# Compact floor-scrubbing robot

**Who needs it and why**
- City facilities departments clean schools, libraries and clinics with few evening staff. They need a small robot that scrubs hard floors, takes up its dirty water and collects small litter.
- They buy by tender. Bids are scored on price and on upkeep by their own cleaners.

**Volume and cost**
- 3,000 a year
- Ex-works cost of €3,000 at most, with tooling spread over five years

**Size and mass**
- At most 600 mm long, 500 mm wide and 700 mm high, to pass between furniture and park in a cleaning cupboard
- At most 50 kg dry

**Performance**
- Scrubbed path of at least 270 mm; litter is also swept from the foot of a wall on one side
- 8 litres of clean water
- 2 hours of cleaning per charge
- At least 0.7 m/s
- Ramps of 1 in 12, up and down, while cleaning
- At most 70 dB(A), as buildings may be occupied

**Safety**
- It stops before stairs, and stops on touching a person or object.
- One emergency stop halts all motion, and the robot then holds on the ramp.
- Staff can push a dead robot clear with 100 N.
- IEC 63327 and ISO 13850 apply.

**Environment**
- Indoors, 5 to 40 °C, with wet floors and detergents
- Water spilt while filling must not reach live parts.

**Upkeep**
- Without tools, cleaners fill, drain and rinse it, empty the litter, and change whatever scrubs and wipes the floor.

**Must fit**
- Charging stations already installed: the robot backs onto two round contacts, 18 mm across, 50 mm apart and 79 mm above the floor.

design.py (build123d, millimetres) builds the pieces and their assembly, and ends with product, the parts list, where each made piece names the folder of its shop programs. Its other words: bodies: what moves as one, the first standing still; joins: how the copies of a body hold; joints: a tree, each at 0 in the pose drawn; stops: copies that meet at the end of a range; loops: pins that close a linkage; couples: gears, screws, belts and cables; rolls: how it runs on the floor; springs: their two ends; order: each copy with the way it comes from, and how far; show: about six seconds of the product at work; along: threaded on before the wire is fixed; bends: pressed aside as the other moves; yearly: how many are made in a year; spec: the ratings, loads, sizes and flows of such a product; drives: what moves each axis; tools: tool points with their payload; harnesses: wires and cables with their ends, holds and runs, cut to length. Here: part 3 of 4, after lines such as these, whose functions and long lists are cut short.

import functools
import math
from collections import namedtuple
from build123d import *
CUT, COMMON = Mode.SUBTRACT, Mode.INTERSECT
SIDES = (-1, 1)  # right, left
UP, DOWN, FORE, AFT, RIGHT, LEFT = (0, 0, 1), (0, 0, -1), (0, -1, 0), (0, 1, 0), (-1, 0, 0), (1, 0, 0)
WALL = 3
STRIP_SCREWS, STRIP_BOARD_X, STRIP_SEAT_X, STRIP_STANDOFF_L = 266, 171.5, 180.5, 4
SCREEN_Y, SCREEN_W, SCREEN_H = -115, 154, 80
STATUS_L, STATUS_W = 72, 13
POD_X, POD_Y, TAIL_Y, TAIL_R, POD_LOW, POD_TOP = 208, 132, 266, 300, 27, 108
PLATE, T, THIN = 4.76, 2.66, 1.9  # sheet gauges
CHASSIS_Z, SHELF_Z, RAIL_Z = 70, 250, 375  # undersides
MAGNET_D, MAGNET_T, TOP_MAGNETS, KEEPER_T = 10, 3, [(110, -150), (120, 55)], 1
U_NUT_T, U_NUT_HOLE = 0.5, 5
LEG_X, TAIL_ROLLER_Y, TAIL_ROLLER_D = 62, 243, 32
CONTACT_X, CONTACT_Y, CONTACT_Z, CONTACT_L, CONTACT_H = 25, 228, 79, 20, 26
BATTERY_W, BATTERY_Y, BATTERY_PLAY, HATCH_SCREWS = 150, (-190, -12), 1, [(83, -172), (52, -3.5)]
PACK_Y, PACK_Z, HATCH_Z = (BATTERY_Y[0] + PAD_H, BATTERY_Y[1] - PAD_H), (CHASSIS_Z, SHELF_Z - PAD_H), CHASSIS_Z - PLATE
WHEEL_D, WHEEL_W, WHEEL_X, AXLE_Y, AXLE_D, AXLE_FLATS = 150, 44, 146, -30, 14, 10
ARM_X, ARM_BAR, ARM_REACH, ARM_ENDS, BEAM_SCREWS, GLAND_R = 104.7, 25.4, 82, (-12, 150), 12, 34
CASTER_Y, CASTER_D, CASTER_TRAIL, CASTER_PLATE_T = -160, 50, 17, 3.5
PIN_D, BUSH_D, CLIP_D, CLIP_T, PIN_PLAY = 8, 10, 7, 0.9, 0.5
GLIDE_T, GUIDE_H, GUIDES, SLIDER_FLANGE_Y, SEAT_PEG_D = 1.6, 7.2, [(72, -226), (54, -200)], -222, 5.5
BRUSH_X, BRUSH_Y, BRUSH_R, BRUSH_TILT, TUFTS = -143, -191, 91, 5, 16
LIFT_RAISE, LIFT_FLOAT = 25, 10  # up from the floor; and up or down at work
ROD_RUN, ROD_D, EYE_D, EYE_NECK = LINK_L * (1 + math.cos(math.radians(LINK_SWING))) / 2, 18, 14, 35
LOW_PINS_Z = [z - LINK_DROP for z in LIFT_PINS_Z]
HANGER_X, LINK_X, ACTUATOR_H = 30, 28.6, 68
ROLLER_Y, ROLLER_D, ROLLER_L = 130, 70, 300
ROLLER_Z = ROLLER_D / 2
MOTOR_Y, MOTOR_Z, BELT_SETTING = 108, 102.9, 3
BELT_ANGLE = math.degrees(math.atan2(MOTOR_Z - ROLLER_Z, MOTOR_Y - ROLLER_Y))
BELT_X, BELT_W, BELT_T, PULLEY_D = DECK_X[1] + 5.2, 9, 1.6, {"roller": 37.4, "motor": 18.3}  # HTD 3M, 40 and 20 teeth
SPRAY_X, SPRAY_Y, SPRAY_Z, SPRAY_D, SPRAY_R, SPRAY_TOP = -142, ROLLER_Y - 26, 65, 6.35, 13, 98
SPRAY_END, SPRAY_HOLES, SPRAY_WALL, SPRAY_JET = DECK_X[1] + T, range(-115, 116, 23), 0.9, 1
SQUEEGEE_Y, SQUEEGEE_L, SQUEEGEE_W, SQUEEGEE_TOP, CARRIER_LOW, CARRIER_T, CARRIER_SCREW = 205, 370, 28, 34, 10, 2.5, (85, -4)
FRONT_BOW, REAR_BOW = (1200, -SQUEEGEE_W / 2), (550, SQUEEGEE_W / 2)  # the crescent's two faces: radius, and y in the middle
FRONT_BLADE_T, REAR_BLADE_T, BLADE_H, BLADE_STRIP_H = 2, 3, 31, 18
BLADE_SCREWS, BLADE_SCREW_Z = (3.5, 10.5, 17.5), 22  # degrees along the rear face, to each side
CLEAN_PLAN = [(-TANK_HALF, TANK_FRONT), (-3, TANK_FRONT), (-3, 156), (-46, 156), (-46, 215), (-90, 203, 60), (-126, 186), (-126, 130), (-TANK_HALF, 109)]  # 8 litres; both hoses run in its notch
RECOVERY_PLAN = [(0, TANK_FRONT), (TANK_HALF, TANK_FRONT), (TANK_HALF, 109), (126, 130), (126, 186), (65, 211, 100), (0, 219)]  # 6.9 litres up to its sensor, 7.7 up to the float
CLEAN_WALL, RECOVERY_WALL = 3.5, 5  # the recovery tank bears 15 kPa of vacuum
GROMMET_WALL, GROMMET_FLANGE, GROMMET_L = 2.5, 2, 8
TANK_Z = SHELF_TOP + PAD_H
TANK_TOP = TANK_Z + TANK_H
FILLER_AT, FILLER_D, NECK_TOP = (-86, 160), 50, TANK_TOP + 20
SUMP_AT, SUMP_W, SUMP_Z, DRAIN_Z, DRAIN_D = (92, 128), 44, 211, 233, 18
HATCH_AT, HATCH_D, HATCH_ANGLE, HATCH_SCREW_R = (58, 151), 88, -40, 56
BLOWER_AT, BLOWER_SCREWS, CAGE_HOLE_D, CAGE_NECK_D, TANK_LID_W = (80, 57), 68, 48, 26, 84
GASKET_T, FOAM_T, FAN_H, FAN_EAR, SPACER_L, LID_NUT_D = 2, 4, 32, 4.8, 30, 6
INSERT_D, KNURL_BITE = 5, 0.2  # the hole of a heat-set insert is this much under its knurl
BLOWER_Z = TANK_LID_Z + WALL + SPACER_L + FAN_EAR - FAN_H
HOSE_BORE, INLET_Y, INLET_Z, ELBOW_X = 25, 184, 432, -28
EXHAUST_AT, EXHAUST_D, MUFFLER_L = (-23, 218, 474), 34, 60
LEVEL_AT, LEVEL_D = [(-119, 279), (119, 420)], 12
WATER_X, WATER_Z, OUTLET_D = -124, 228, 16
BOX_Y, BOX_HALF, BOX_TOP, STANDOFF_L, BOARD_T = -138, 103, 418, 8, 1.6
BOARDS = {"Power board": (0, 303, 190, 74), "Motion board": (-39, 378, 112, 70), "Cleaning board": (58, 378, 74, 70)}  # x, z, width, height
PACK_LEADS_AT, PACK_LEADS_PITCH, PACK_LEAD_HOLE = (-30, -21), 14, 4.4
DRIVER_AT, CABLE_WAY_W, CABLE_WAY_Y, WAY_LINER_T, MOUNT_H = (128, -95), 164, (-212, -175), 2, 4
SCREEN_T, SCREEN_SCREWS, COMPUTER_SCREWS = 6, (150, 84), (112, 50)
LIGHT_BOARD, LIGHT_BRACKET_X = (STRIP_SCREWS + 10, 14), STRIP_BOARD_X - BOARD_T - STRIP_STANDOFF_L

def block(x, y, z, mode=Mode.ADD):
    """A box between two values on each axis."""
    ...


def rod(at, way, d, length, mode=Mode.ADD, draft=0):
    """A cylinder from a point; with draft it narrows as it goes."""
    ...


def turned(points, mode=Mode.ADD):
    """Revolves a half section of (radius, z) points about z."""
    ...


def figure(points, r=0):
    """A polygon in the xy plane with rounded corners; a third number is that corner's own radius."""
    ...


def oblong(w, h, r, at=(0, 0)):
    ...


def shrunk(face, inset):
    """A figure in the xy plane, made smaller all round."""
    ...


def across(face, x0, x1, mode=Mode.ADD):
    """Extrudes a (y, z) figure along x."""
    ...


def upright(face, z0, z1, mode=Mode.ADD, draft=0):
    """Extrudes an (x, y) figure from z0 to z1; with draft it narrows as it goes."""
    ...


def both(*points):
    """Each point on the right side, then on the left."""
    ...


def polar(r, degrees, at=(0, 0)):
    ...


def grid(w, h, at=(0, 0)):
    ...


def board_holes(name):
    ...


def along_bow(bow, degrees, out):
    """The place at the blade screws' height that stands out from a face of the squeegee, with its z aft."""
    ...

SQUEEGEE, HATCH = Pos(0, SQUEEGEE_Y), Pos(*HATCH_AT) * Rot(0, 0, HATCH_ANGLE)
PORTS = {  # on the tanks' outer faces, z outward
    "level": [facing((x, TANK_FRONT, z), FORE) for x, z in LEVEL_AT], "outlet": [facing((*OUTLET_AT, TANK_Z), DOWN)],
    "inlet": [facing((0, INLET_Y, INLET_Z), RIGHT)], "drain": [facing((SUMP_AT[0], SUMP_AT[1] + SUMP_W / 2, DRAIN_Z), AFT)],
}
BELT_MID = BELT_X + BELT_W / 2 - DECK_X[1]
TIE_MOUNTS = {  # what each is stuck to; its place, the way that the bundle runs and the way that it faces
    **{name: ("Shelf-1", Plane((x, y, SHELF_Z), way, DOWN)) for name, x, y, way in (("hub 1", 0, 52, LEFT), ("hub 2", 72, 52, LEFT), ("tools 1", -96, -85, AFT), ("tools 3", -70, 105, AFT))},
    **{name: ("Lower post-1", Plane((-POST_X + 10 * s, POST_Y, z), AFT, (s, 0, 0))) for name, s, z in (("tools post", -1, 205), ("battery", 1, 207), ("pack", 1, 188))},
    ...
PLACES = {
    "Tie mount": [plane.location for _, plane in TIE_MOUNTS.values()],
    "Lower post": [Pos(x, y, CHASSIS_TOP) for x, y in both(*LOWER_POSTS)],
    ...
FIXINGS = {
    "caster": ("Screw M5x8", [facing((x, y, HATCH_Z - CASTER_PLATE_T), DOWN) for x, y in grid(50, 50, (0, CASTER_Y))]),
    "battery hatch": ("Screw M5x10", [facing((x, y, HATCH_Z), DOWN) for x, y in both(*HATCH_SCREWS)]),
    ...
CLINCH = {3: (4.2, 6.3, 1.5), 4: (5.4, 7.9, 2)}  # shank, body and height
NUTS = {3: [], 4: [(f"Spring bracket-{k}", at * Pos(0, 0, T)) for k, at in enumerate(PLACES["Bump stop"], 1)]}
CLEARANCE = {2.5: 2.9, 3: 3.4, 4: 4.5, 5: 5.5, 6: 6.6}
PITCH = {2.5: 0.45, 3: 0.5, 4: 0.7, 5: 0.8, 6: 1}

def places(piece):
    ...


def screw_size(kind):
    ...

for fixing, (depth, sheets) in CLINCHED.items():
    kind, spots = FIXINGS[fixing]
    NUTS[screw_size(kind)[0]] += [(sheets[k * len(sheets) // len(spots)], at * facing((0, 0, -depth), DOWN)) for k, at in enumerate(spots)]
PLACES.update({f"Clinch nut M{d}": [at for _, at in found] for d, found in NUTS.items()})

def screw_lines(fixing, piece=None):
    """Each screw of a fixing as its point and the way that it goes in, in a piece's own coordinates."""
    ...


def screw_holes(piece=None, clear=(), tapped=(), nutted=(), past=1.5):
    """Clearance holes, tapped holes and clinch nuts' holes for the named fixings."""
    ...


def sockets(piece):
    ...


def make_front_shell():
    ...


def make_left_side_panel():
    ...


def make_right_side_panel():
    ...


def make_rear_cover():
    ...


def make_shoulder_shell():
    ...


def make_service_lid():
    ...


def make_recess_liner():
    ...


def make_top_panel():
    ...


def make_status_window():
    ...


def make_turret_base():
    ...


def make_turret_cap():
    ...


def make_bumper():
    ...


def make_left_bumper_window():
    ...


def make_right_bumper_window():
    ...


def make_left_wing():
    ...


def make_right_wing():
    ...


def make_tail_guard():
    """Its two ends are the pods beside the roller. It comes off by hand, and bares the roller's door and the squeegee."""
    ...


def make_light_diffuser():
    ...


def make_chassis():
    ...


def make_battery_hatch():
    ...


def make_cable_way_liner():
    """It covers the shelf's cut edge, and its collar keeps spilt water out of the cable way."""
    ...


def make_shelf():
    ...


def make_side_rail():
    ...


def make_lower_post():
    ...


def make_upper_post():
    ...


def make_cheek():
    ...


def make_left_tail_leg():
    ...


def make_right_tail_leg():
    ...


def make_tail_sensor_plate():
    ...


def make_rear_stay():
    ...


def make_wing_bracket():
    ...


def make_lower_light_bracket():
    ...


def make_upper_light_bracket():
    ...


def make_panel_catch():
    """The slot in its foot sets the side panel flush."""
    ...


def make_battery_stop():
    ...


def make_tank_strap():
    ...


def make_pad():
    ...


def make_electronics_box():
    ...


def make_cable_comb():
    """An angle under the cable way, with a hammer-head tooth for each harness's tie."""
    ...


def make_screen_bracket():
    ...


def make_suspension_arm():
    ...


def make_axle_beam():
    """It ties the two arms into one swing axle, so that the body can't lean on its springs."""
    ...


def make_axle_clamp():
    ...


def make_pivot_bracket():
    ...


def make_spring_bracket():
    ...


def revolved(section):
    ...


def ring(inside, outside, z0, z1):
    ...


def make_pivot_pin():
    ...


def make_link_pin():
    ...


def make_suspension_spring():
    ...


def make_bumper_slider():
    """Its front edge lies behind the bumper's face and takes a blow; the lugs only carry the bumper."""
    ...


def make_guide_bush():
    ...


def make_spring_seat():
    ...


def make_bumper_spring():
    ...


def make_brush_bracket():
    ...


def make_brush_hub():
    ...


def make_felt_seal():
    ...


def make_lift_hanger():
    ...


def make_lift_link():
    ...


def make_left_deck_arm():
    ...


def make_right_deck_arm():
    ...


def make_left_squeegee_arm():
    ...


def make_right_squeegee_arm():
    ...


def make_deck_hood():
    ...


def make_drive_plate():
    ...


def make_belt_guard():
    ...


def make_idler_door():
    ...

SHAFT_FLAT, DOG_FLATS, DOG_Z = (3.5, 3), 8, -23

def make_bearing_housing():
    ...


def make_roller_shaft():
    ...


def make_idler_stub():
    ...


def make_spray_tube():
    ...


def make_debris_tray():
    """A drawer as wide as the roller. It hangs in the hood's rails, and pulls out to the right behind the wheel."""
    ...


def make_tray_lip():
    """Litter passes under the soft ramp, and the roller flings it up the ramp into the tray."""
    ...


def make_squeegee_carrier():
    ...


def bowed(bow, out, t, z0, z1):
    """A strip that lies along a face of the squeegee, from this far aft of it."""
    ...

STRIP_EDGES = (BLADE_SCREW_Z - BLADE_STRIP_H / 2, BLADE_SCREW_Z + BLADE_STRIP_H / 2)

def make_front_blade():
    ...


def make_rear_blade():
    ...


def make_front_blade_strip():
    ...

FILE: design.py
def make_rear_blade_strip():
    with BuildPart() as part:
        bowed(REAR_BOW, REAR_BLADE_T, THIN, *STRIP_EDGES)
        with Locations(*(along_bow(REAR_BOW, s * a, REAR_BLADE_T) for s in SIDES for a in BLADE_SCREWS)):
            Cylinder(CLEARANCE[4] / 2, 6, mode=CUT)
    return part.part


# ---- Tanks
def tank_skin(plan, wall, inset, boss, root, tip):
    """A tank as a solid, with a neck or a sump from its top or its floor."""
    with BuildPart() as skin:
        upright(shrunk(figure(plan, 14), inset), TANK_Z + inset, TANK_TOP - inset)
        fillet(skin.edges().filter_by(Plane.XY), wall + 2 - inset)
        root, tip = (z - math.copysign(inset, tip - root) for z in (root, tip))
        upright(boss, root, tip)
        rims = [edge for edge in skin.edges().filter_by(Plane.XY) if boss.distance_to((*tuple(edge @ 0.5)[:2], 0)) < 0.01]
        for z, r in ((root, 1.5 + inset), (tip, wall + 2 - inset)):
            fillet([edge for edge in rims if abs((edge @ 0).Z - z) < 0.01], r)
    return skin.part


def clean_skin(inset=0):
    return tank_skin(CLEAN_PLAN, CLEAN_WALL, inset, Pos(*FILLER_AT) * Face(Wire.make_circle(FILLER_D / 2 + 6.5 - inset)), TANK_TOP, NECK_TOP)


def recovery_skin(inset=0):
    return tank_skin(RECOVERY_PLAN, RECOVERY_WALL, inset, shrunk(oblong(SUMP_W, SUMP_W, 7.5, SUMP_AT), inset), TANK_Z, SUMP_Z)


def port(at, d, wall):
    """The hole for a fitting of diameter d in its grommet."""
    rod(at.position, -Plane(at).z_dir, d + 2 * GROMMET_WALL, wall, CUT)


def make_clean_tank():
    """Its neck stands behind the head's roof, so with the service lid off it is filled from straight above."""
    with BuildPart() as part:
        add(clean_skin())
        add(clean_skin(CLEAN_WALL), mode=CUT)
        rod((*FILLER_AT, NECK_TOP), DOWN, FILLER_D, CLEAN_WALL, CUT)
        port(PORTS["outlet"][0], OUTLET_D, CLEAN_WALL)
        port(PORTS["level"][0], LEVEL_D, CLEAN_WALL)
    return part.part


def make_recovery_tank():
    """The inlet throws its water at the far wall, away from the float. The hand hatch lies under the service lid, and the tank drains from a sump."""
    with BuildPart() as part:
        add(recovery_skin())
        add(recovery_skin(RECOVERY_WALL), mode=CUT)
        for at, d in ((BLOWER_AT, CAGE_HOLE_D), (HATCH_AT, HATCH_D)):
            rod((*at, TANK_TOP), DOWN, d, RECOVERY_WALL, CUT)
        for at in PLACES["Blind insert"]:
            rod(at.position, DOWN, LID_NUT_D, RECOVERY_WALL, CUT)
        port(PORTS["inlet"][0], HOSE_BORE, RECOVERY_WALL)
        port(PORTS["drain"][0], DRAIN_D, RECOVERY_WALL)
        port(PORTS["level"][1], LEVEL_D, RECOVERY_WALL)
    return part.part


def make_filler_cap():
    """A bung with a bead, a vent hole and a pull tab."""
    r = FILLER_D / 2
    with BuildPart() as part:
        turned([(1, -9), (r - 1, -9), (r + 1, -6), (r + 0.6, -4.6), (r + 0.6, 0), (r + 7, 0), (r + 7, 2.5), (r - 2, 2.5), (r - 2.6, -6.5), (1, -6.5)])
        upright(oblong(18, 22, 5, (0, r + 12)), 0, 2.5)
    return part.part


def make_tank_lid():
    """It stays under the blower. The float cage snaps into its hole, and comes out through the hand hatch."""
    with BuildPart() as part:
        with BuildSketch():
            RectangleRounded(TANK_LID_W, TANK_LID_W, 8)
            Circle(CAGE_NECK_D / 2, mode=CUT)
            with GridLocations(BLOWER_SCREWS, BLOWER_SCREWS, 2, 2):
                Circle(CLEARANCE[4] / 2, mode=CUT)
        extrude(amount=WALL)
    return part.part


def hatch_outline():
    """A lozenge, round about the hatch, with a screw in each tip."""
    r = HATCH_D / 2 + 7
    return figure([(HATCH_SCREW_R + 10, 0, 8), (0, 81, r), (-HATCH_SCREW_R - 10, 0, 8), (0, -81, r)])


def make_hatch_lid():
    r = HATCH_D / 2
    with BuildPart() as part:
        upright(hatch_outline(), 0, WALL)
        turned([(r - 2.8, 0), (r - 2.6, -7), (r - 1, -7), (r - 0.6, 0)])
        upright(oblong(2.2, HATCH_D - 8, 0.6), WALL, WALL + 12, draft=1)  # the grip
        screw_holes("Hatch lid", clear=["hatch lid"])
    return part.part


def make_hatch_gasket():
    with BuildPart() as part:
        with BuildSketch():
            add(hatch_outline())
            Circle(HATCH_D / 2, mode=CUT)
        extrude(amount=GASKET_T)
        screw_holes("Hatch gasket", clear=["hatch lid"])
    return part.part


def make_tank_gasket():
    with BuildPart() as part:
        with BuildSketch():
            RectangleRounded(TANK_LID_W, TANK_LID_W, 8)
            Circle(CAGE_HOLE_D / 2, mode=CUT)
            with GridLocations(BLOWER_SCREWS, BLOWER_SCREWS, 2, 2):
                Circle(CLEARANCE[4] / 2, mode=CUT)
        extrude(amount=GASKET_T)
    return part.part


def make_blower_seal():
    return ring(44, 80, 0, FOAM_T)


def make_blower_clamp_ring():
    with BuildPart() as part:
        with BuildSketch():
            RectangleRounded(TANK_LID_W, TANK_LID_W, 8)
            Circle(31, mode=CUT)
        extrude(amount=T)
        screw_holes("Blower clamp ring", clear=["blower"])
    return part.part


# ---- Bare circuit boards
def bare_board(w, h, holes):
    with BuildPart() as part:
        with BuildSketch():
            Rectangle(w, h)
            with Locations(*holes):
                Circle(1.6, mode=CUT)
        extrude(amount=BOARD_T)
    return part.part


def make_power_board():
    with BuildPart() as part:
        add(bare_board(*BOARDS["Power board"][2:], board_holes("Power board")))
        with Locations(PACK_LEADS_AT):
            with GridLocations(0, PACK_LEADS_PITCH, 1, 2):
                Hole(PACK_LEAD_HOLE / 2)
    return part.part


def make_motion_board():
    return bare_board(*BOARDS["Motion board"][2:], board_holes("Motion board"))


def make_cleaning_board():
    return bare_board(*BOARDS["Cleaning board"][2:], board_holes("Cleaning board"))


def make_light_board():
    return bare_board(*LIGHT_BOARD, both((STRIP_SCREWS / 2, 0)))


# ---- Bought parts, to their outside sizes
def make_screw(kind):
    d, length = screw_size(kind)
    r = d / 2
    if kind.startswith("Thumb"):
        head = [(6, 0), (6, 6), (0, 6)]
    else:
        head = [(0.95 * d, 0), (0.95 * d, 0.1 * d), (0.75 * d, 0.36 * d), (0.42 * d, 0.55 * d), (0, 0.55 * d)]
    with BuildPart() as part:
        turned([(0, -length), (0.8 * r, -length), (r, 0.2 * r - length), (r, 0), *head])
        if kind.startswith("Screw"):
            with BuildSketch(Plane.XY.offset(0.2 * d)):
                RegularPolygon(0.31 * d, 6, major_radius=False)
            extrude(amount=d, mode=CUT)
    return part.part


def make_e_clip():
    with BuildPart() as part:
        with BuildSketch():
            Circle(7)
            Circle(CLIP_D / 2, mode=CUT)
            Polygon((0, -2.8), (8, -3.2), (8, 3.2), (0, 2.8), align=None, mode=CUT)
        extrude(amount=CLIP_T)
    return part.part


def make_bush():
    return revolved([(PIN_D / 2 + 0.02, 1), (7.5, 1), (7.5, 0), (BUSH_D / 2 + 0.04, 0), (BUSH_D / 2 + 0.04, -4.2), (BUSH_D / 2 - 0.3, -4.5), (PIN_D / 2 + 0.02, -4.5)])


def make_hub_motor_stator():
    shoulder, cover = ARM_X + ARM_BAR / 2 - WHEEL_X, -WHEEL_W / 2 - 5.4
    end = shoulder - ARM_BAR
    with BuildPart() as part:
        turned([(0, end), (AXLE_D / 2 - 0.5, end), (AXLE_D / 2, end + 0.5), (AXLE_D / 2, shoulder), (8.5, shoulder), (8.5, -13), (50, -13), (50, 13), (8.5, 13), (8.5, 19), (0, 19)])
        for s in SIDES:
            block((s * AXLE_FLATS / 2, s * 9), (-9, 9), (end, shoulder), CUT)
        rod((0, 0, cover), UP, 90, 5)  # the brake's cover, the gland of the lead, and the lever that frees the brake for pushing
        rod((GLAND_R, 0, cover), DOWN, 14, 21)
        upright(oblong(50, 10, 4, (65, 0)), cover, cover + 3)
    return part.part


def make_hub_motor_rotor():
    w = WHEEL_W / 2
    return revolved([(8.55, -w), (60, -w), (60, w), (0, w), (0, 19.1), (8.55, 19.1), (8.55, 13.1), (50.5, 13.1), (50.5, -13.1), (8.55, -13.1)])


def make_tyre():
    w = WHEEL_W / 2
    return revolved([(60, -w), (WHEEL_D / 2, -w, 7), (WHEEL_D / 2, w, 7), (60, w)])


def make_bump_stop():
    return revolved([(0, -45), (7, -45), (7, 0), (2, 0), (2, 6), (0, 6)])


def make_caster_plate():
    with BuildPart() as part:
        upright(oblong(64, 64, 6), 0, -CASTER_PLATE_T)
        turned([(0, -1), (21, -1), (21, -7), (6, -7), (6, -12.2), (9, -12.2), (9, -14), (0, -14)])
        screw_holes("Caster plate", clear=["caster"])
    return part.part


def make_caster_fork():
    axle = CASTER_D / 2 - HATCH_Z
    with BuildPart() as part:
        turned([(6.05, -7.1), (21, -7.1), (21, -12.1), (6.05, -12.1)])
        for x in (-13, 10.5):
            across(figure([(-15, -12), (CASTER_TRAIL - 6, axle - 7, 4), (CASTER_TRAIL + 8, axle - 7, 4), (15, -12)]), x, x + 2.5)
        rod((-13, CASTER_TRAIL, axle), LEFT, 6, 26)
    return part.part


def make_caster_wheel():
    return revolved([(3.05, -10.3), (CASTER_D / 2, -10.3, 4), (CASTER_D / 2, 10.3, 4), (3.05, 10.3)])


def make_tail_roller():
    return revolved([(3.05, 0.2), (TAIL_ROLLER_D / 2, 0.2, 5), (TAIL_ROLLER_D / 2, 11.8, 5), (3.05, 11.8)])


def make_tail_roller_axle():
    return revolved([(0, -9.5), (2.5, -9.5), (2.5, 0), (3, 0), (3, 12), (5, 12), (5, 16.5), (0, 16.5)])


def make_battery():
    with BuildPart() as part:
        block((-BATTERY_W / 2, BATTERY_W / 2), PACK_Y, PACK_Z)
        fillet(part.edges(), 4)
        sockets("Battery")  # behind the right side panel, where a hand unplugs it
    return part.part


def make_charging_contacts():
    with BuildPart() as part:
        block((-LEG_X, LEG_X), (0, CONTACT_L), (-CONTACT_H / 2, CONTACT_H / 2))
        for s in SIDES:
            rod((s * CONTACT_X, CONTACT_L, 0), AFT, 18, TAIL_Y + 1 - CONTACT_Y - CONTACT_L)
        screw_holes("Charging contacts", tapped=["contacts", "tail sensor plate"])
    return part.part


def make_bumper_switch():
    with BuildPart() as part:
        block((-10, 10), (-5, 5), (0, 6.4))
        screw_holes("Bumper switch", clear=["bumper switch"])
    return part.part


def make_bumper_switch_lever():
    with BuildPart() as part:
        upright(figure([(-9, -5), (-9, -5.3), (-6, -5.3), (9, -10.5), (9, -10.2), (-6, -5)]), 1.4, 5)
    return part.part


def make_range_sensor():
    """Its lowest zones watch the floor 240 ahead of the caster; from full speed the robot stops in 200."""
    with BuildPart() as part:
        upright(oblong(40, 12, 3), 0, 3)
        block((-12, 12), (-8, 6), (0, 16))
        for s in SIDES:
            rod((s * 6, -8, 8), FORE, 9, 3)
        screw_holes("Range sensor", clear=["range sensor"])
    return part.part


def make_cliff_sensor():
    with BuildPart() as part:
        upright(oblong(12, 29, 3), 0, 3)
        block((-6, 6), (-7, 7), (0, 12))
        rod((0, 0, 0), DOWN, 7, 2)
        screw_holes("Cliff sensor", clear=["cliff sensor"])
    return part.part


def make_brush_gearmotor():
    with BuildPart() as part:
        upright(oblong(40, 58, 5, (0, 10)), T, T + 36)
        rod((0, 39, T + 20), AFT, 30, 38)
        rod((0, 0, T), UP, 8.1, 20, CUT)
        screw_holes("Brush gearmotor", tapped=["brush motor"])
    return part.part


def make_brush_gearmotor_shaft():
    with BuildPart() as part:
        turned([(0, -26), (4, -26), (4, T + 19.9), (0, T + 19.9)])
        block((-5, -3), (-5, 5), (-26, -5.5), CUT)
    return part.part


def make_bristle_ring():
    root, tip = Vector(26, 0, -42.5), Vector(BRUSH_R, 0, -61.5)
    with BuildPart() as part:
        turned([(22, -39), (30, -39), (30, -46), (22, -46)])
        with PolarLocations(0, TUFTS):
            add(Solid.make_cone(2.2, 1, (tip - root).length, Plane(root, z_dir=tip - root)))
    return part.part


def make_lift_actuator():
    with BuildPart() as part:
        upright(oblong(44, 25, 5), 0, -ACTUATOR_H)
        rod((0, 0, -ACTUATOR_H), UP, ROD_D + 0.1, 10, CUT)
        rod((0, 0, 10 - ACTUATOR_H), UP, ROD_D + 3.1, LIFT_FLOAT + LIFT_RAISE + 12, CUT)
        screw_holes("Lift actuator", tapped=["actuator"])
    return part.part


def make_lift_actuator_rod():
    r, bore, nut = ROD_D / 2, EYE_D / 2 + 0.05, SHELF_Z - ACTUATOR_H + 10 + LIFT_FLOAT - LOW_PINS_Z[1]
    end, roof = EYE_NECK - 10, EYE_NECK + 4 + 2 * LIFT_FLOAT
    return revolved([(bore, end), (r, end), (r, nut), (r + 1.5, nut), (r + 1.5, nut + 12), (0, nut + 12), (0, roof), (bore + 0.8, roof), (bore + 0.8, EYE_NECK), (bore, EYE_NECK)])


def make_lift_actuator_eye():
    with BuildPart() as part:
        rod((0, 0, -9), UP, EYE_D, EYE_NECK + 9)
        rod((0, 0, EYE_NECK), UP, EYE_D + 1.6, 4)
        with BuildSketch(Plane.YZ):
            SlotCenterToCenter(2.4, PIN_D + 0.05)
        extrude(amount=EYE_D, both=True, mode=CUT)
    return part.part


def make_roller_brush():
    end = ROLLER_L + 1
    rows = [(r, z + dz) for z in range(1, end, 15) for r, dz in ((25, 1.5), (ROLLER_D / 2, 0.5), (ROLLER_D / 2, 13.5), (25, 12.5))]
    with BuildPart() as part:
        turned([(0, 17.5), (9, 17.5), (9, 14.5), (10.96, 14.5), (10.96, 1), (25, 1), *rows, (25, end), (22.5, end), (22.5, end - 22.5), (0, end - 22.5)])
        block((-DOG_FLATS / 2 - 0.05, DOG_FLATS / 2 + 0.05), (-6.05, 6.05), (end - 36.2, end - 22), CUT)
    return part.part


def make_roller_motor():
    with BuildPart() as part:
        upright(oblong(42, 42, 5), 0, -98)
        rod((0, 0, 0), UP, 22, 2)
        rod((0, 0, 2), DOWN, 5.1, 40, CUT)
        screw_holes("Roller motor", tapped=["roller motor"])
    return part.part


def make_roller_motor_shaft():
    with BuildPart() as part:
        rod((0, 0, -37.9), UP, 5, 53)
        block((-3, -2), (-3, 3), (3, 16), CUT)
    return part.part


def make_roller_pulley():
    r, z0, z1 = PULLEY_D["roller"] / 2, BELT_MID - 5, BELT_MID + 5
    with BuildPart() as part:
        turned([(4, 0), (6, 0), (6, z0), (r, z0), (r, z1), (4, z1)])
        rod((0, 0, BELT_MID), RIGHT, 3, r, CUT)
    return part.part


def make_motor_pulley():
    r, z0, z1 = PULLEY_D["motor"] / 2, BELT_MID - 4.8, BELT_MID + 4.8
    with BuildPart() as part:
        turned([(2.5, z0 - 1), (r + 2.5, z0 - 1), (r + 2.5, z0), (r, z0), (r, z1), (r + 2.5, z1), (r + 2.5, z1 + 1), (2.5, z1 + 1)])
        rod((0, 0, BELT_MID), RIGHT, 3, r, CUT)
    return part.part


def make_belt():
    big, small = (ROLLER_Y, ROLLER_Z), (MOTOR_Y, MOTOR_Z)
    wrap = math.degrees(math.acos((PULLEY_D["roller"] - PULLEY_D["motor"]) / 2 / math.dist(big, small)))
    with BuildPart() as part:
        for grow, mode in ((BELT_T, Mode.ADD), (0, CUT)):
            a = [polar(PULLEY_D["roller"] / 2 + grow, BELT_ANGLE + t, big) for t in (wrap, 180, -wrap)]
            b = [polar(PULLEY_D["motor"] / 2 + grow, BELT_ANGLE + t, small) for t in (-wrap, 0, wrap)]
            across(Face(Wire([Edge.make_three_point_arc(*a), Edge.make_line(a[2], b[0]), Edge.make_three_point_arc(*b), Edge.make_line(b[2], a[0])])), BELT_X, BELT_X + BELT_W, mode)
    return part.part


def make_spray_elbow():
    with BuildPart() as part:
        rod((0, 0, -12), UP, 12, 22)
        rod((0, 0, 4), LEFT, 11, 16)
        rod((0, 0, -12), UP, SPRAY_D - 0.09, 12, CUT)
        rod((0, 0, 0), UP, 4.2, 7, CUT)
        rod((0, 0, 4), LEFT, 4, 16, CUT)
    return part.part


def make_spray_plug():
    r = SPRAY_D / 2 - SPRAY_WALL + 0.25
    return revolved([(0, -6), (r, -6), (r, 0), (3.1, 0), (3.1, 1), (0, 1)])


def hose_along(path):
    with BuildSketch(Plane(path @ 0, z_dir=path % 0)) as section:
        Circle(HOSE_BORE / 2 + 1.5)
        Circle(HOSE_BORE / 2, mode=CUT)
    sweep(section.sketch, path)


def make_suction_hose():
    r, low, knee, top = HOSE_BORE / 2, SQUEEGEE_TOP + 3, 160, Vector(ELBOW_X, INLET_Y, INLET_Z - 44)
    folds = [(r + dr, z + dz) for z in range(60, 156, 8) for dr, dz in ((0, 0), (-2, 4))] + [(r, 156)]
    with BuildPart() as part:
        add(SQUEEGEE * revolved([(r, low), *folds, (r, knee), (r + 1.5, knee), *((x + 1.5, z) for x, z in folds[::-1]), (r + 1.5, low)]))
        with BuildLine() as path:
            shelf = Vector(ELBOW_X, SQUEEGEE_Y - 2, SHELF_Z)
            for start, end in ((Vector(0, SQUEEGEE_Y, knee), shelf), (shelf, top)):
                first = TangentArc(start, (start + end) / 2, tangent=UP)
                TangentArc(first @ 1, end, tangent=first % 1)
            Line(top, top + Vector(0, 0, 20))
        hose_along(path.wire())
    return part.part


def make_exhaust_hose():
    (x, y, z), high = EXHAUST_AT, BLOWER_Z + FAN_H / 2
    with BuildPart() as part:
        with BuildLine() as path:
            FilletPolyline((BLOWER_AT[0] - 55, BLOWER_AT[1], high), (x, BLOWER_AT[1], high), (x, 98, high), (x, 135, z), (x, y - MUFFLER_L - 1, z), radius=30)
        hose_along(path.wire())
    return part.part

def barb(d):
    """The half section of a fitting's stem, which snaps through its grommet."""
    grip = GROMMET_FLANGE + GROMMET_L + 0.2
    return [(d / 2 - 0.4, -14), (d / 2 + 0.5, -grip), (d / 2, -grip), (d / 2, 0)]


def make_tank_grommet(d):
    """A top-hat seal; stem and hole squeeze its wall by a fifth."""
    bore, r = d / 2 - 0.35, d / 2 + GROMMET_WALL + 0.3
    return revolved([(bore, GROMMET_FLANGE), (r + 2.7, GROMMET_FLANGE), (r + 2.7, 0), (r, 0), (r, -5.8), (r + 0.5, -6), (r - 0.8, -GROMMET_L), (bore, -GROMMET_L)])


def make_blind_insert():
    r = (LID_NUT_D + KNURL_BITE) / 2
    return revolved([(2, 0), (r, 0), (r, -10), (0, -10), (0, -9), (2, -9)])


def make_clinch_nut(d):
    shank, body, h = CLINCH[d]
    return revolved([(d / 2, -0.9), (shank / 2, -0.9), (shank / 2, 0), (body / 2, 0), (body / 2, h), (d / 2, h)])


def make_axle_nut():
    with BuildPart() as part:
        with BuildSketch():
            RegularPolygon(4, 6, major_radius=False)
        extrude(amount=4.7)
        rod((0, 0, 4.7), UP, 7.5, 1.5, draft=20)
        rod((0, 0, 0), UP, 5, 6.2, CUT)
    return part.part


def make_inlet_elbow():
    y = -ELBOW_X - GROMMET_FLANGE
    with BuildPart() as part:
        with BuildLine() as path:
            FilletPolyline((0, -15, 0), (0, y, 0), (0, y, -43), radius=20)
        with BuildSketch(Plane.XZ.offset(15)):
            Circle(HOSE_BORE / 2)
            Circle(HOSE_BORE / 2 - 2, mode=CUT)
        sweep(path=path.line)
        add(Rot(-90, 0, 0) * revolved([(11.5, -14), *barb(HOSE_BORE), (16.5, 0), (16.5, 3), (11.5, 3)]))
    return part.part


def make_drain_cock():
    return revolved([(7, -14), *barb(DRAIN_D), (11, 0), (11, 50), (13, 50), (13, 62), (9, 62), (9, 78), (0, 78), (0, 75), (7, 75)])


def make_outlet_strainer():
    low = WATER_Z - TANK_Z + GROMMET_FLANGE
    with BuildPart() as part:
        turned([(2, 20), (OUTLET_D / 2 - 1, 20), *((r, -z) for r, z in barb(OUTLET_D)), (11, 0), (11, -4), (7, -4), (7, low - 7), (0, low - 7), (0, low - 3), (2, low - 3)])
        rod((0, 3, low), AFT, 11, 12)
        rod((0, 0, low), AFT, 3.8, 15, CUT)
    return part.part


def make_water_pump():
    low = WATER_Z - SHELF_Z
    with BuildPart() as part:
        upright(oblong(49, 24, 4), 0, -3)
        block((-15, 15), (-18, 18), (-36, -2))
        rod((0, 0, -36), DOWN, 28, 42)
        rod((0, -28, low), AFT, 11, 56)
        screw_holes("Water pump", clear=["pump"])
    return part.part


def make_water_valve():
    low = WATER_Z - SHELF_Z
    with BuildPart() as part:
        block((-13, 13), (-12, 12), (-30, 0))
        rod((0, 0, -30), DOWN, 22, 28)
        for way in (FORE, LEFT):
            rod((0, 0, low), way, 11, 22)
        screw_holes("Water valve", tapped=["valve"])
    return part.part


def make_float_cage():
    neck, grip = CAGE_NECK_D / 2 - 0.05, WALL + 0.05
    with BuildPart() as part:
        turned([(21, -2), (neck - 1.5, -2), (neck - 1.5, grip + 2), (neck - 0.4, grip + 2), (neck + 0.5, grip), (neck, grip), (neck, 0), (23, 0), (23, -80), (0, -80), (0, -78), (21, -78)])
        with Locations((0, 0, -42)):
            with PolarLocations(22, 10):
                Box(6, 8, 60, mode=CUT)
    return part.part


def make_float_ball():
    with BuildPart() as part:
        Sphere(18)
    return part.part


def make_blower():
    with BuildPart() as part:
        turned([(0, 0), (42, 0), (42, FAN_H), (29, FAN_H), (29, FAN_H + 32), (26, FAN_H + 36), (0, FAN_H + 36)])
        for x, y in grid(BLOWER_SCREWS - 3, BLOWER_SCREWS - 3):
            rod((x, y, FAN_H), DOWN, 14, FAN_EAR)
        screw_holes("Blower", clear=["blower"])
        rod((0, 0, FAN_H / 2), RIGHT, 25, 69)
        rod((0, 0, 0), UP, 28, FAN_H - 3, CUT)
        rod((0, 0, FAN_H / 2), RIGHT, 21, 69, CUT)
        with BuildSketch(Plane.XY.offset(FAN_H + 36)):
            with PolarLocations(17, 14):
                SlotOverall(12, 3.5)
        extrude(amount=-2, mode=CUT)
    return part.part


def make_muffler():
    cuff, r, end = EXHAUST_D / 2 - 0.4, HOSE_BORE / 2, MUFFLER_L + 15
    return revolved([(cuff, 0), (19, 0), (19, MUFFLER_L), (r, MUFFLER_L), (r, end), (r - 2, end), (r - 2, 24), (15, 12), (cuff, 12)])


def make_blower_spacer():
    with BuildPart() as part:
        with BuildSketch():
            RegularPolygon(3.5, 6, major_radius=False)
        extrude(amount=SPACER_L)
        rod((0, 0, 0), DOWN, 4, 10)
        rod((0, 0, SPACER_L), DOWN, 4, 10, CUT)
    return part.part


def make_u_nut():
    t, low = U_NUT_T, -WALL - U_NUT_T
    with BuildPart() as part:
        across(figure([(-7, 0), (7.2 + t, 0, 1), (7.2 + t, low - t, 1), (-7, low - t), (-7, low), (7.2, low, 0.5), (7.2, -t, 0.5), (-7, -t)]), -5.5, 5.5)
        rod((0, 0, low), DOWN, 5.6, 3.4)
        rod((0, 0, 0), DOWN, 4, 8, CUT)
        rod((0, 0, 0), DOWN, 5, t, CUT)
    return part.part


def make_speaker():
    with BuildPart() as part:
        upright(oblong(40, 20, 5), 0, 8)
        upright(oblong(34, 14, 4), 0, 1.5, CUT)
    return part.part


def make_status_light():
    with BuildPart() as part:
        upright(oblong(STATUS_L - 4, STATUS_W, 1), 0, -3)
        upright(oblong(STATUS_L - 16, 3.5, 1), 0, 1.5)
    return part.part


def make_wheel_driver():
    with BuildPart() as part:
        upright(oblong(72, 110, 3), 0, -32)
        with Locations((0, 0, -32)):
            with GridLocations(8, 0, 8, 1):
                Box(4, 110, 8, mode=CUT)
        screw_holes("Wheel driver", tapped=["wheel driver"])
        sockets("Wheel driver")
    return part.part


def make_computer():
    with BuildPart() as part:
        upright(oblong(122, 64, 3), 0, -3)
        block((-62, -48), (-16, 16), (-3, 0), CUT)
        upright(oblong(96, 70, 4), 0, -24)
        with Locations((0, 0, -24)):
            with GridLocations(8, 0, 11, 1):
                Box(4, 70, 8, mode=CUT)
        screw_holes("Computer", clear=["computer"])
        sockets("Computer")
    return part.part


def make_screen():
    with BuildPart() as part:
        upright(oblong(165, 100, 3), 0, SCREEN_T - 0.2)
        upright(oblong(SCREEN_W, SCREEN_H, 1), 0, SCREEN_T + 2)
        screw_holes("Screen", tapped=["screen"])
        sockets("Screen")
    return part.part


def make_depth_camera():
    with BuildPart() as part:
        with BuildSketch(Plane.XZ):
            SlotOverall(124, 26)
        extrude(amount=24)
        for x, d in ((-48, 13), (-20, 8), (8, 8), (48, 13)):
            rod((x, -24, 0), AFT, d, 1.5, CUT)
        screw_holes("Depth camera", tapped=["camera"])
        sockets("Depth camera")
    return part.part


def make_lidar():
    with BuildPart() as part:
        turned([(0, 0), (21, 0), (21, 12), (4, 12), (4, 22), (0, 22)])
        screw_holes("Lidar", tapped=["lidar"])
        sockets("Lidar")
    return part.part


def make_lidar_rotor():
    with BuildPart() as part:
        turned([(4.05, 12.1), (20, 12.1), (20, 29), (18, 31), (0, 31), (0, 22.1), (4.05, 22.1)])
        for s in SIDES:
            rod((s * 6, -16, 21), FORE, 8, 5, CUT)
    return part.part


def make_stop_button():
    return revolved([(0, -36), (10.5, -36), (11, -14), (11, 0), (16, 0), (16, 4), (9, 4), (9, 7), (15, 7), (15, 17, 4), (7, 17), (6, 16), (0, 16)])


def make_power_button():
    return revolved([(0, -26), (7.5, -26), (8, -12), (8, 0), (9.3, 0), (9.3, 3.5), (8.3, 4.5), (6.5, 4.5), (6.5, 3.5), (0, 3.5)])


def make_tie_mount():
    with BuildPart() as part:
        upright(oblong(13, 13, 1.5), 0, 1.2)
        block((-4, 4), (-2, 2), (0, MOUNT_H))
        block((-2, 2), (-2, 2), (1.2, MOUNT_H - 1.2), CUT)
    return part.part


def make_level_sensor():
    return revolved([(0, -19), *barb(LEVEL_D), (9, 0), (9, 10), (0, 10)])


def make_spray_grommet():
    return revolved([(3.05, 5), (6.5, 5), (6.5, 0), (5, 0), (5, -WALL), (4.4, -WALL), (3.05, 2)])


def copies(piece, shape):
    return [at * shape for at in places(piece)]


if __name__ == "__main__":
    assembly = Compound(children=[
        *copies("Front shell", make_front_shell()),  # Front shell
        *copies("Left side panel", make_left_side_panel()),  # Left side panel
        *copies("Right side panel", make_right_side_panel()),  # Right side panel
        *copies("Rear cover", make_rear_cover()),  # Rear cover
        *copies("Shoulder shell", make_shoulder_shell()),  # Shoulder shell
        *copies("Service lid", make_service_lid()),  # Service lid
        *copies("Tail guard", make_tail_guard()),  # Tail guard
        *copies("Recess liner", make_recess_liner()),  # Recess liner
        *copies("Top panel", make_top_panel()),  # Top panel
        *copies("Status window", make_status_window()),  # Status window
        *copies("Turret base", make_turret_base()),  # Turret base
        *copies("Turret cap", make_turret_cap()),  # Turret cap
        *copies("Bumper", make_bumper()),  # Bumper
        *copies("Left wing", make_left_wing()),  # Left wing
        *copies("Right wing", make_right_wing()),  # Right wing
        *copies("Left bumper window", make_left_bumper_window()),  # Left bumper window
        *copies("Right bumper window", make_right_bumper_window()),  # Right bumper window
        *copies("Light diffuser", make_light_diffuser()),  # Light diffuser
        *copies("Chassis", make_chassis()),  # Chassis
        *copies("Shelf", make_shelf()),  # Shelf
        *copies("Side rail", make_side_rail()),  # Side rail
        *copies("Cheek", make_cheek()),  # Cheek
        *copies("Left tail leg", make_left_tail_leg()),  # Left tail leg
        *copies("Right tail leg", make_right_tail_leg()),  # Right tail leg
        *copies("Rear stay", make_rear_stay()),  # Rear stay
        *copies("Battery stop", make_battery_stop()),  # Battery stop
        *copies("Tank strap", make_tank_strap()),  # Tank strap
        *copies("Screen bracket", make_screen_bracket()),  # Screen bracket
        *copies("Cable comb", make_cable_comb()),  # Cable comb
        *copies("Battery hatch", make_battery_hatch()),  # Battery hatch
        *copies("Axle beam", make_axle_beam()),  # Axle beam
        *copies("Tail sensor plate", make_tail_sensor_plate()),  # Tail sensor plate
        *copies("Wing bracket", make_wing_bracket()),  # Wing bracket
        *copies("Lower light bracket", make_lower_light_bracket()),  # Lower light bracket
        *copies("Upper light bracket", make_upper_light_bracket()),  # Upper light bracket
        *copies("Axle clamp", make_axle_clamp()),  # Axle clamp
        *copies("Panel catch", make_panel_catch()),  # Panel catch
        *copies("Spring bracket", make_spring_bracket()),  # Spring bracket
        *copies("Bumper slider", make_bumper_slider()),  # Bumper slider
        *copies("Brush bracket", make_brush_bracket()),  # Brush bracket
        *copies("Lift hanger", make_lift_hanger()),  # Lift hanger
        *copies("Lift link", make_lift_link()),  # Lift link
        *copies("Blower clamp ring", make_blower_clamp_ring()),  # Blower clamp ring
        *copies("Left deck arm", make_left_deck_arm()),  # Left deck arm
        *copies("Right deck arm", make_right_deck_arm()),  # Right deck arm
        *copies("Left squeegee arm", make_left_squeegee_arm()),  # Left squeegee arm
        *copies("Right squeegee arm", make_right_squeegee_arm()),  # Right squeegee arm
        *copies("Drive plate", make_drive_plate()),  # Drive plate
        *copies("Idler door", make_idler_door()),  # Idler door
        *copies("Front blade strip", make_front_blade_strip()),  # Front blade strip
        *copies("Rear blade strip", make_rear_blade_strip()),  # Rear blade strip
        *copies("Spray tube", make_spray_tube()),  # Spray tube
        *copies("Pivot pin", make_pivot_pin()),  # Pivot pin
        *copies("Link pin", make_link_pin()),  # Link pin
        *copies("Roller shaft", make_roller_shaft()),  # Roller shaft
        *copies("Idler stub", make_idler_stub()),  # Idler stub
        *copies("Pivot bracket", make_pivot_bracket()),  # Pivot bracket
        *copies("Lower post", make_lower_post()),  # Lower post
        *copies("Upper post", make_upper_post()),  # Upper post
        *copies("Deck hood", make_deck_hood()),  # Deck hood
        *copies("Electronics box", make_electronics_box()),  # Electronics box
        *copies("Suspension arm", make_suspension_arm()),  # Suspension arm
        *copies("Bearing housing", make_bearing_housing()),  # Bearing housing
        *copies("Suspension spring", make_suspension_spring()),  # Suspension spring
        *copies("Bumper spring", make_bumper_spring()),  # Bumper spring
        *copies("Guide bush", make_guide_bush()),  # Guide bush
        *copies("Spring seat", make_spring_seat()),  # Spring seat
        *copies("Pad", make_pad()),  # Pad
        *copies("Tank gasket", make_tank_gasket()),  # Tank gasket
        *copies("Hatch gasket", make_hatch_gasket()),  # Hatch gasket
        *copies("Tray lip", make_tray_lip()),  # Tray lip
        *copies("Front blade", make_front_blade()),  # Front blade
        *copies("Rear blade", make_rear_blade()),  # Rear blade
        *copies("Blower seal", make_blower_seal()),  # Blower seal
        *copies("Felt seal", make_felt_seal()),  # Felt seal
        *copies("Brush hub", make_brush_hub()),  # Brush hub
        *copies("Debris tray", make_debris_tray()),  # Debris tray
        *copies("Tank lid", make_tank_lid()),  # Tank lid
        *copies("Hatch lid", make_hatch_lid()),  # Hatch lid
        *copies("Belt guard", make_belt_guard()),  # Belt guard
        *copies("Cable way liner", make_cable_way_liner()),  # Cable way liner
        *copies("Squeegee carrier", make_squeegee_carrier()),  # Squeegee carrier
        *copies("Filler cap", make_filler_cap()),  # Filler cap
        *copies("Clean tank", make_clean_tank()),  # Clean tank
        *copies("Recovery tank", make_recovery_tank()),  # Recovery tank
        *copies("Power board", make_power_board()),  # Power board
        *copies("Motion board", make_motion_board()),  # Motion board
        *copies("Cleaning board", make_cleaning_board()),  # Cleaning board
        *copies("Light board", make_light_board()),  # Light board
        *copies("Hub motor stator", make_hub_motor_stator()),  # Hub motor stator
        *copies("Hub motor rotor", make_hub_motor_rotor()),  # Hub motor rotor
        *copies("Tyre", make_tyre()),  # Tyre
        *copies("Bump stop", make_bump_stop()),  # Bump stop
        *copies("Droop stop", ring(0, 10, -3, 0)),  # Droop stop
        *copies("Caster plate", make_caster_plate()),  # Caster plate
        *copies("Caster fork", make_caster_fork()),  # Caster fork
        *copies("Caster wheel", make_caster_wheel()),  # Caster wheel
        *copies("Tail roller", make_tail_roller()),  # Tail roller
        *copies("Tail roller axle", make_tail_roller_axle()),  # Tail roller axle
        *copies("Axle nut", make_axle_nut()),  # Axle nut
        *copies("Bush", make_bush()),  # Bush
        *copies("E-clip", make_e_clip()),  # E-clip
        *copies("Glide washer", ring(8.4, 16, 0, GLIDE_T)),  # Glide washer
        *copies("Battery", make_battery()),  # Battery
        *copies("Charging contacts", make_charging_contacts()),  # Charging contacts
        *copies("Bumper switch", make_bumper_switch()),  # Bumper switch
        *copies("Bumper switch lever", make_bumper_switch_lever()),  # Bumper switch lever
        *copies("Range sensor", make_range_sensor()),  # Range sensor
        *copies("Cliff sensor", make_cliff_sensor()),  # Cliff sensor
        *copies("Brush gearmotor", make_brush_gearmotor()),  # Brush gearmotor
        *copies("Brush gearmotor shaft", make_brush_gearmotor_shaft()),  # Brush gearmotor shaft
        *copies("Bristle ring", make_bristle_ring()),  # Bristle ring
        *copies("Lift actuator", make_lift_actuator()),  # Lift actuator
        *copies("Lift actuator rod", make_lift_actuator_rod()),  # Lift actuator rod
        *copies("Lift actuator eye", make_lift_actuator_eye()),  # Lift actuator eye
        *copies("Roller brush", make_roller_brush()),  # Roller brush
        *copies("Roller motor", make_roller_motor()),  # Roller motor
        *copies("Roller motor shaft", make_roller_motor_shaft()),  # Roller motor shaft
        *copies("Roller pulley", make_roller_pulley()),  # Roller pulley
        *copies("Motor pulley", make_motor_pulley()),  # Motor pulley
        *copies("Belt", make_belt()),  # Belt
        *copies("Set screw", ring(0, 3, -4, 0)),  # Set screw
        *copies("Bearing outer ring", ring(13, 22, 0, 7)),  # Bearing outer ring
        *copies("Bearing inner ring", ring(8, 12.5, 0, 7)),  # Bearing inner ring
        *copies("Shaft seal", ring(11.6, 18.4, 0, 4)),  # Shaft seal
        *copies("Idler bearing outer ring", ring(13, 22, 0, 7)),  # Idler bearing outer ring
        *copies("Idler bearing inner ring", ring(8, 12.5, 0, 7)),  # Idler bearing inner ring
        *copies("Idler seal", ring(11.6, 22.3, 0, 5)),  # Idler seal
        *copies("Spray grommet", make_spray_grommet()),  # Spray grommet
        *copies("Spray elbow", make_spray_elbow()),  # Spray elbow
        *copies("Spray plug", make_spray_plug()),  # Spray plug
        *copies("Suction hose", make_suction_hose()),  # Suction hose
        *copies("Exhaust hose", make_exhaust_hose()),  # Exhaust hose
        *copies("Hose clip", ring(HOSE_BORE + 3, HOSE_BORE + 4.6, -4, 4)),  # Hose clip
        *copies("Inlet elbow", make_inlet_elbow()),  # Inlet elbow
        *copies("Drain cock", make_drain_cock()),  # Drain cock
        *copies("Outlet strainer", make_outlet_strainer()),  # Outlet strainer
        *copies("Water pump", make_water_pump()),  # Water pump
        *copies("Water valve", make_water_valve()),  # Water valve
        *copies("Level sensor", make_level_sensor()),  # Level sensor
        *copies("Float cage", make_float_cage()),  # Float cage
        *copies("Float ball", make_float_ball()),  # Float ball
        *copies("Blower", make_blower()),  # Blower
        *copies("Muffler", make_muffler()),  # Muffler
        *copies("Insert", ring(4, INSERT_D, -8, 0)),  # Insert
        *copies("Blind insert", make_blind_insert()),  # Blind insert
        *copies("Blower spacer", make_blower_spacer()),  # Blower spacer
        *copies("Level grommet", make_tank_grommet(LEVEL_D)),  # Level grommet
        *copies("Outlet grommet", make_tank_grommet(OUTLET_D)),  # Outlet grommet
        *copies("Drain grommet", make_tank_grommet(DRAIN_D)),  # Drain grommet
        *copies("Inlet grommet", make_tank_grommet(HOSE_BORE)),  # Inlet grommet
        *copies("Clinch nut M3", make_clinch_nut(3)),  # Clinch nut M3
        *copies("Clinch nut M4", make_clinch_nut(4)),  # Clinch nut M4
        *copies("U-nut", make_u_nut()),  # U-nut
        *copies("Keeper washer", ring(5.3, 10, 0, KEEPER_T)),  # Keeper washer
        *copies("Magnet", ring(0, MAGNET_D, 0, MAGNET_T)),  # Magnet
        *copies("Wheel driver", make_wheel_driver()),  # Wheel driver
        *copies("Computer", make_computer()),  # Computer
        *copies("Screen", make_screen()),  # Screen
        *copies("Depth camera", make_depth_camera()),  # Depth camera
        *copies("Speaker", make_speaker()),  # Speaker
        *copies("Status light", make_status_light()),  # Status light
        *copies("Lidar", make_lidar()),  # Lidar
        *copies("Lidar rotor", make_lidar_rotor()),  # Lidar rotor
        *copies("Stop button", make_stop_button()),  # Stop button
        *copies("Stop button nut", ring(22, 29, -5, 0)),  # Stop button nut
        *copies("Power button", make_power_button()),  # Power button
        *copies("Power button nut", ring(16, 21, -3, 0)),  # Power button nut
        *copies("Tie mount", make_tie_mount()),  # Tie mount
        *copies("Standoff", ring(3, 4.2, 0, STANDOFF_L)),  # Standoff
        *copies("Light standoff", ring(3, 4.2, 0, STRIP_STANDOFF_L)),  # Light standoff
        *copies("Screw M2.5x10", make_screw("Screw M2.5x10")),  # Screw M2.5x10
        *copies("Screw M3x12", make_screw("Screw M3x12")),  # Screw M3x12
        *copies("Screw M3x6", make_screw("Screw M3x6")),  # Screw M3x6
        *copies("Screw M3x8", make_screw("Screw M3x8")),  # Screw M3x8
        *copies("Screw M4x10", make_screw("Screw M4x10")),  # Screw M4x10
        *copies("Screw M4x12", make_screw("Screw M4x12")),  # Screw M4x12
        *copies("Screw M4x6", make_screw("Screw M4x6")),  # Screw M4x6
        *copies("Screw M4x8", make_screw("Screw M4x8")),  # Screw M4x8
        *copies("Screw M5x10", make_screw("Screw M5x10")),  # Screw M5x10
        *copies("Screw M5x16", make_screw("Screw M5x16")),  # Screw M5x16
        *copies("Screw M5x35", make_screw("Screw M5x35")),  # Screw M5x35
        *copies("Screw M5x8", make_screw("Screw M5x8")),  # Screw M5x8
        *copies("Screw M6x16", make_screw("Screw M6x16")),  # Screw M6x16
        *copies("Thumb screw M4x10", make_screw("Thumb screw M4x10")),  # Thumb screw M4x10
        *copies("Thumb screw M4x12", make_screw("Thumb screw M4x12")),  # Thumb screw M4x12
        *copies("Thumb screw M4x25", make_screw("Thumb screw M4x25")),  # Thumb screw M4x25
        *copies("Thumb screw M4x40", make_screw("Thumb screw M4x40")),  # Thumb screw M4x40
    ])


# ---- The product
def made(folder, material, finish):
    return {"folder": folder, "material": material, "finish": finish}


def bought(name, material, finish, grams, **more):
    return {"bought": name, "material": material, "finish": finish, "grams": grams, **more}


def male(d, z0, z1, pitch=None):
    return {"male": True, "d": d, "pitch": pitch or PITCH[d], "from": [0, 0, z0], "to": [0, 0, z1]}


def tapped(piece, fixing, grip, count=None):
    """The tapped holes of a bought unit, behind what its screws hold."""
    d, length = screw_size(FIXINGS[fixing][0])
    return [{"male": False, "d": d, "pitch": PITCH[d], "from": tuple(at + way * grip), "to": tuple(at + way * (length + 1.5))} for at, way in screw_lines(fixing, piece)[:count]]


def set_screw_thread(r0, r1):
    return {"male": False, "d": 3, "pitch": PITCH[3], "from": [-r1, 0, BELT_MID], "to": [-r0, 0, BELT_MID]}


def screw_piece(kind):
    (d, length), size = screw_size(kind), kind.split()[-1]
    if kind.startswith("Thumb"):
        return bought(f"knurled thumb screw {size}", "stainless steel", "stainless steel", 7, threads=[male(d, 0, -length)])
    return {"bought": f"ISO7380 {size}", "finish": "stainless steel"}


def every(*pieces):
    return [f"{piece}-{k + 1}" for piece in pieces for k in range(len(places(piece)))]


def some(piece, *numbers):
    return [f"{piece}-{k}" for k in numbers]


def screws(*fixings):
    names, used = {}, {}
    for fixing, (kind, spots) in FIXINGS.items():
        names[fixing] = some(kind, *(used.get(kind, 0) + k + 1 for k in range(len(spots))))
        used[kind] = used.get(kind, 0) + len(spots)
    return [name for fixing in fixings for name in names[fixing]]


def put(what, way=UP, travel=40, **more):
    return {"put": [what] if isinstance(what, str) else what, "from": way, "travel": travel, **more}


def drive_in(*fixings, only=slice(None), reach=2):
    """A step for each direction from which the screws of these fixings go in."""
    steps = []
    for fixing in fixings:
        ways = {}
        for name, (_, way) in list(zip(screws(fixing), screw_lines(fixing)))[only]:
            ways.setdefault(tuple(round(-v, 6) + 0 for v in way), []).append(name)
        steps += [put(names, way, screw_size(FIXINGS[fixing][0])[1] + reach) for way, names in ways.items()]
    return steps


def mounts(*pieces):
    """Steps that stick the tie mounts onto these pieces."""
    return [put(name, tuple(plane.z_dir), 8) for name, (on, plane) in zip(every("Tie mount"), TIE_MOUNTS.values()) if on in every(*pieces)]


def group(name, first, *steps):
    return {"group": name, "steps": [{"put": [first]}, *steps]}


def clinch_nuts():
    """Each clinch nut, its sheet, and the side that it is pressed in from."""
    return [(f"Clinch nut M{d}-{k}", sheet, tuple(Plane(at).z_dir)) for d, found in NUTS.items() for k, (sheet, at) in enumerate(found, 1)]


def clinch(copy):
    return [put(nut, way, 4) for nut, sheet, way in clinch_nuts() if sheet == copy]


def with_nuts(piece, way=UP, travel=40):
    """Steps that give each copy its clinch nuts on the bench, and then put it in."""
    return [step for copy in every(piece) for name in [copy.lower().replace("-", " ")] for step in (group(name, copy, *clinch(copy)), put(f"@{name}", way, travel))]


def hinge(name, on, moves, at, axis=LEFT, **more):
    return {"name": name, "type": "hinge", "on": on, "moves": moves, "at": at, "axis": axis, **more}


SATIN, GLOSS, SMOKED = ("PC-ABS", "#1c1d20 plastic"), ("PC-ABS", "#0e0f12 plastic"), ("PC", "#66686d plastic")
SILVER, EXTRUDED, MACHINED = ("aluminium A380", "#8f97a8 paint"), ("aluminium 6063-T6", "aluminium"), ("aluminium 6061-T6", "aluminium")
GALVANISED, STAINLESS, TURNED = ("galvanised steel DX51D", "zinc steel"), ("stainless steel 304", "stainless steel"), ("stainless steel 303", "stainless steel")
ACETAL, BOARD = ("acetal (POM)", "white plastic"), ("FR4", "green plastic")
RUBBER, BLADE = ("rubber EPDM", "black rubber"), ("rubber NR", "dark grey rubber")
HUB_MOTOR = "brushless hub motor wheel 150 mm, 24 V 100 W, 5 Nm, sealed bearings, Hall sensors, 1024-line encoder and spring-applied brake of 6 Nm with hand release"
CASTER = "swivel castor 50 mm, 300 N"
MICROSWITCH = "sealed microswitch with leaf lever, 30 V 0.1 A"
BRUSH_MOTOR = "worm gear motor 24 V 12 W, 30:1, 130 rpm, 0.5 Nm"
ACTUATOR = "lead screw linear actuator 24 V 10 W, 200 N, stroke 35, self-locking, pull only, with limit switches and 20 of free play in its rod end"
IDLER_BEARING = "ball bearing S608-2RS, 8 x 22 x 7, stainless and sealed"
ROLLER_MOTOR = "brushless motor 42 mm, 24 V 100 W, 3000 rpm, 0.32 Nm, with Hall sensors and its own driver"
FLOAT_VALVE = "float shut-off: mesh cage 46 x 80 with seat and hollow ball 36"
LIDAR = "360 degree lidar 5 V 1.5 W with its own motor and encoder"
STOP_BUTTON = "emergency stop mushroom button switch 22 mm, 2 NC contacts linked in series, 30 V 3 A"
PIECES = {
    "Front shell": made("front_shell", *SATIN),
    "Left side panel": made("left_side_panel", *SATIN),
    "Right side panel": made("right_side_panel", *SATIN),
    "Rear cover": made("rear_cover", *SATIN),
    "Shoulder shell": made("shoulder_shell", *SATIN),
    "Service lid": made("service_lid", *SATIN),
    "Tail guard": made("tail_guard", *SATIN),
    "Recess liner": made("recess_liner", "ABS", "#050505 plastic"),
    "Top panel": made("top_panel", "PC", "#060608 gloss paint"),
    "Status window": made("status_window", "PC", "#3a3c42 plastic"),
    "Turret base": made("turret_base", *SILVER),
    "Turret cap": made("turret_cap", *SILVER),
    "Bumper": made("bumper", *GLOSS),
    "Left wing": made("left_wing", *GLOSS),
    "Right wing": made("right_wing", *GLOSS),
    "Left bumper window": made("left_bumper_window", *SMOKED),
    "Right bumper window": made("right_bumper_window", *SMOKED),
    "Light diffuser": made("light_diffuser", "PC", "#4a55ff plastic"),
    "Chassis": made("chassis", *GALVANISED),
    "Shelf": made("shelf", *GALVANISED),
    "Side rail": made("side_rail", *GALVANISED),
    "Cheek": made("cheek", *GALVANISED),
    "Left tail leg": made("left_tail_leg", *GALVANISED),
    "Right tail leg": made("right_tail_leg", *GALVANISED),
    "Rear stay": made("rear_stay", *GALVANISED),
    "Battery stop": made("battery_stop", *GALVANISED),
    "Tank strap": made("tank_strap", *GALVANISED),
    "Screen bracket": made("screen_bracket", *GALVANISED),
    "Cable comb": made("cable_comb", *GALVANISED),
    "Battery hatch": made("battery_hatch", *GALVANISED),
    "Axle beam": made("axle_beam", *GALVANISED),
    "Tail sensor plate": made("tail_sensor_plate", *GALVANISED),
    "Wing bracket": made("wing_bracket", *GALVANISED),
    "Lower light bracket": made("lower_light_bracket", *GALVANISED),
    "Upper light bracket": made("upper_light_bracket", *GALVANISED),
    "Axle clamp": made("axle_clamp", *GALVANISED),
    "Panel catch": made("panel_catch", *GALVANISED),
    "Spring bracket": made("spring_bracket", *GALVANISED),
    "Bumper slider": made("bumper_slider", *GALVANISED),
    "Brush bracket": made("brush_bracket", *GALVANISED),
    "Lift hanger": made("lift_hanger", *GALVANISED),
    "Lift link": made("lift_link", *GALVANISED),
    "Blower clamp ring": made("blower_clamp_ring", *GALVANISED),
    "Left deck arm": made("left_deck_arm", *STAINLESS),
    "Right deck arm": made("right_deck_arm", *STAINLESS),
    "Left squeegee arm": made("left_squeegee_arm", *STAINLESS),
    "Right squeegee arm": made("right_squeegee_arm", *STAINLESS),
    "Drive plate": made("drive_plate", *STAINLESS),
    "Idler door": made("idler_door", *STAINLESS),
    "Front blade strip": made("front_blade_strip", *STAINLESS),
    "Rear blade strip": made("rear_blade_strip", *STAINLESS),
    "Spray tube": made("spray_tube", *STAINLESS),
    "Pivot pin": made("pivot_pin", *STAINLESS),
    "Link pin": made("link_pin", *STAINLESS),
    "Roller shaft": made("roller_shaft", *TURNED),
    "Idler stub": made("idler_stub", *TURNED),
    "Pivot bracket": made("pivot_bracket", *EXTRUDED),
    "Lower post": made("lower_post", *EXTRUDED),
    "Upper post": made("upper_post", *EXTRUDED),
    "Deck hood": made("deck_hood", *EXTRUDED),
    "Electronics box": made("electronics_box", "aluminium 5052-H32", "aluminium"),
    "Suspension arm": made("suspension_arm", *MACHINED),
    "Bearing housing": made("bearing_housing", *MACHINED),
    "Suspension spring": made("suspension_spring", *STAINLESS),
    "Bumper spring": made("bumper_spring", *STAINLESS),
    "Guide bush": made("guide_bush", *ACETAL),
    "Spring seat": made("spring_seat", "ABS", "black plastic"),
    "Pad": made("pad", "foam", "black foam"),
    "Tank gasket": made("tank_gasket", *RUBBER),
    "Hatch gasket": made("hatch_gasket", *RUBBER),
    "Tray lip": made("tray_lip", *BLADE),
    "Front blade": made("front_blade", *BLADE),
    "Rear blade": made("rear_blade", *BLADE),
    "Blower seal": made("blower_seal", "foam", "grey foam"),
    "Felt seal": made("felt_seal", "felt", "grey felt"),
    "Brush hub": made("brush_hub", "PP", "black plastic"),
    "Debris tray": made("debris_tray", "ABS", "dark grey plastic"),
    "Tank lid": made("tank_lid", "PP", "dark grey plastic"),
    "Hatch lid": made("hatch_lid", "PP", "dark grey plastic"),
    "Belt guard": made("belt_guard", "ABS", "black plastic"),
    "Cable way liner": made("cable_way_liner", "ABS", "black plastic"),
    "Squeegee carrier": made("squeegee_carrier", "PA6-GF30", "black plastic"),
    "Filler cap": made("filler_cap", "TPE", "blue plastic"),
    "Clean tank": made("clean_tank", "HDPE", "#dfe6ea plastic"),
    "Recovery tank": made("recovery_tank", "HDPE", "#59626b plastic"),
    "Power board": made("power_board", *BOARD),
    "Motion board": made("motion_board", *BOARD),
    "Cleaning board": made("cleaning_board", *BOARD),
    "Light board": made("light_board", *BOARD),
    "Hub motor stator": bought(HUB_MOTOR, "steel", "steel", 2050),
    "Hub motor rotor": bought(HUB_MOTOR, "aluminium", "dark grey paint", 1200),
    "Tyre": bought(HUB_MOTOR, "TPU", "dark grey rubber", 330),
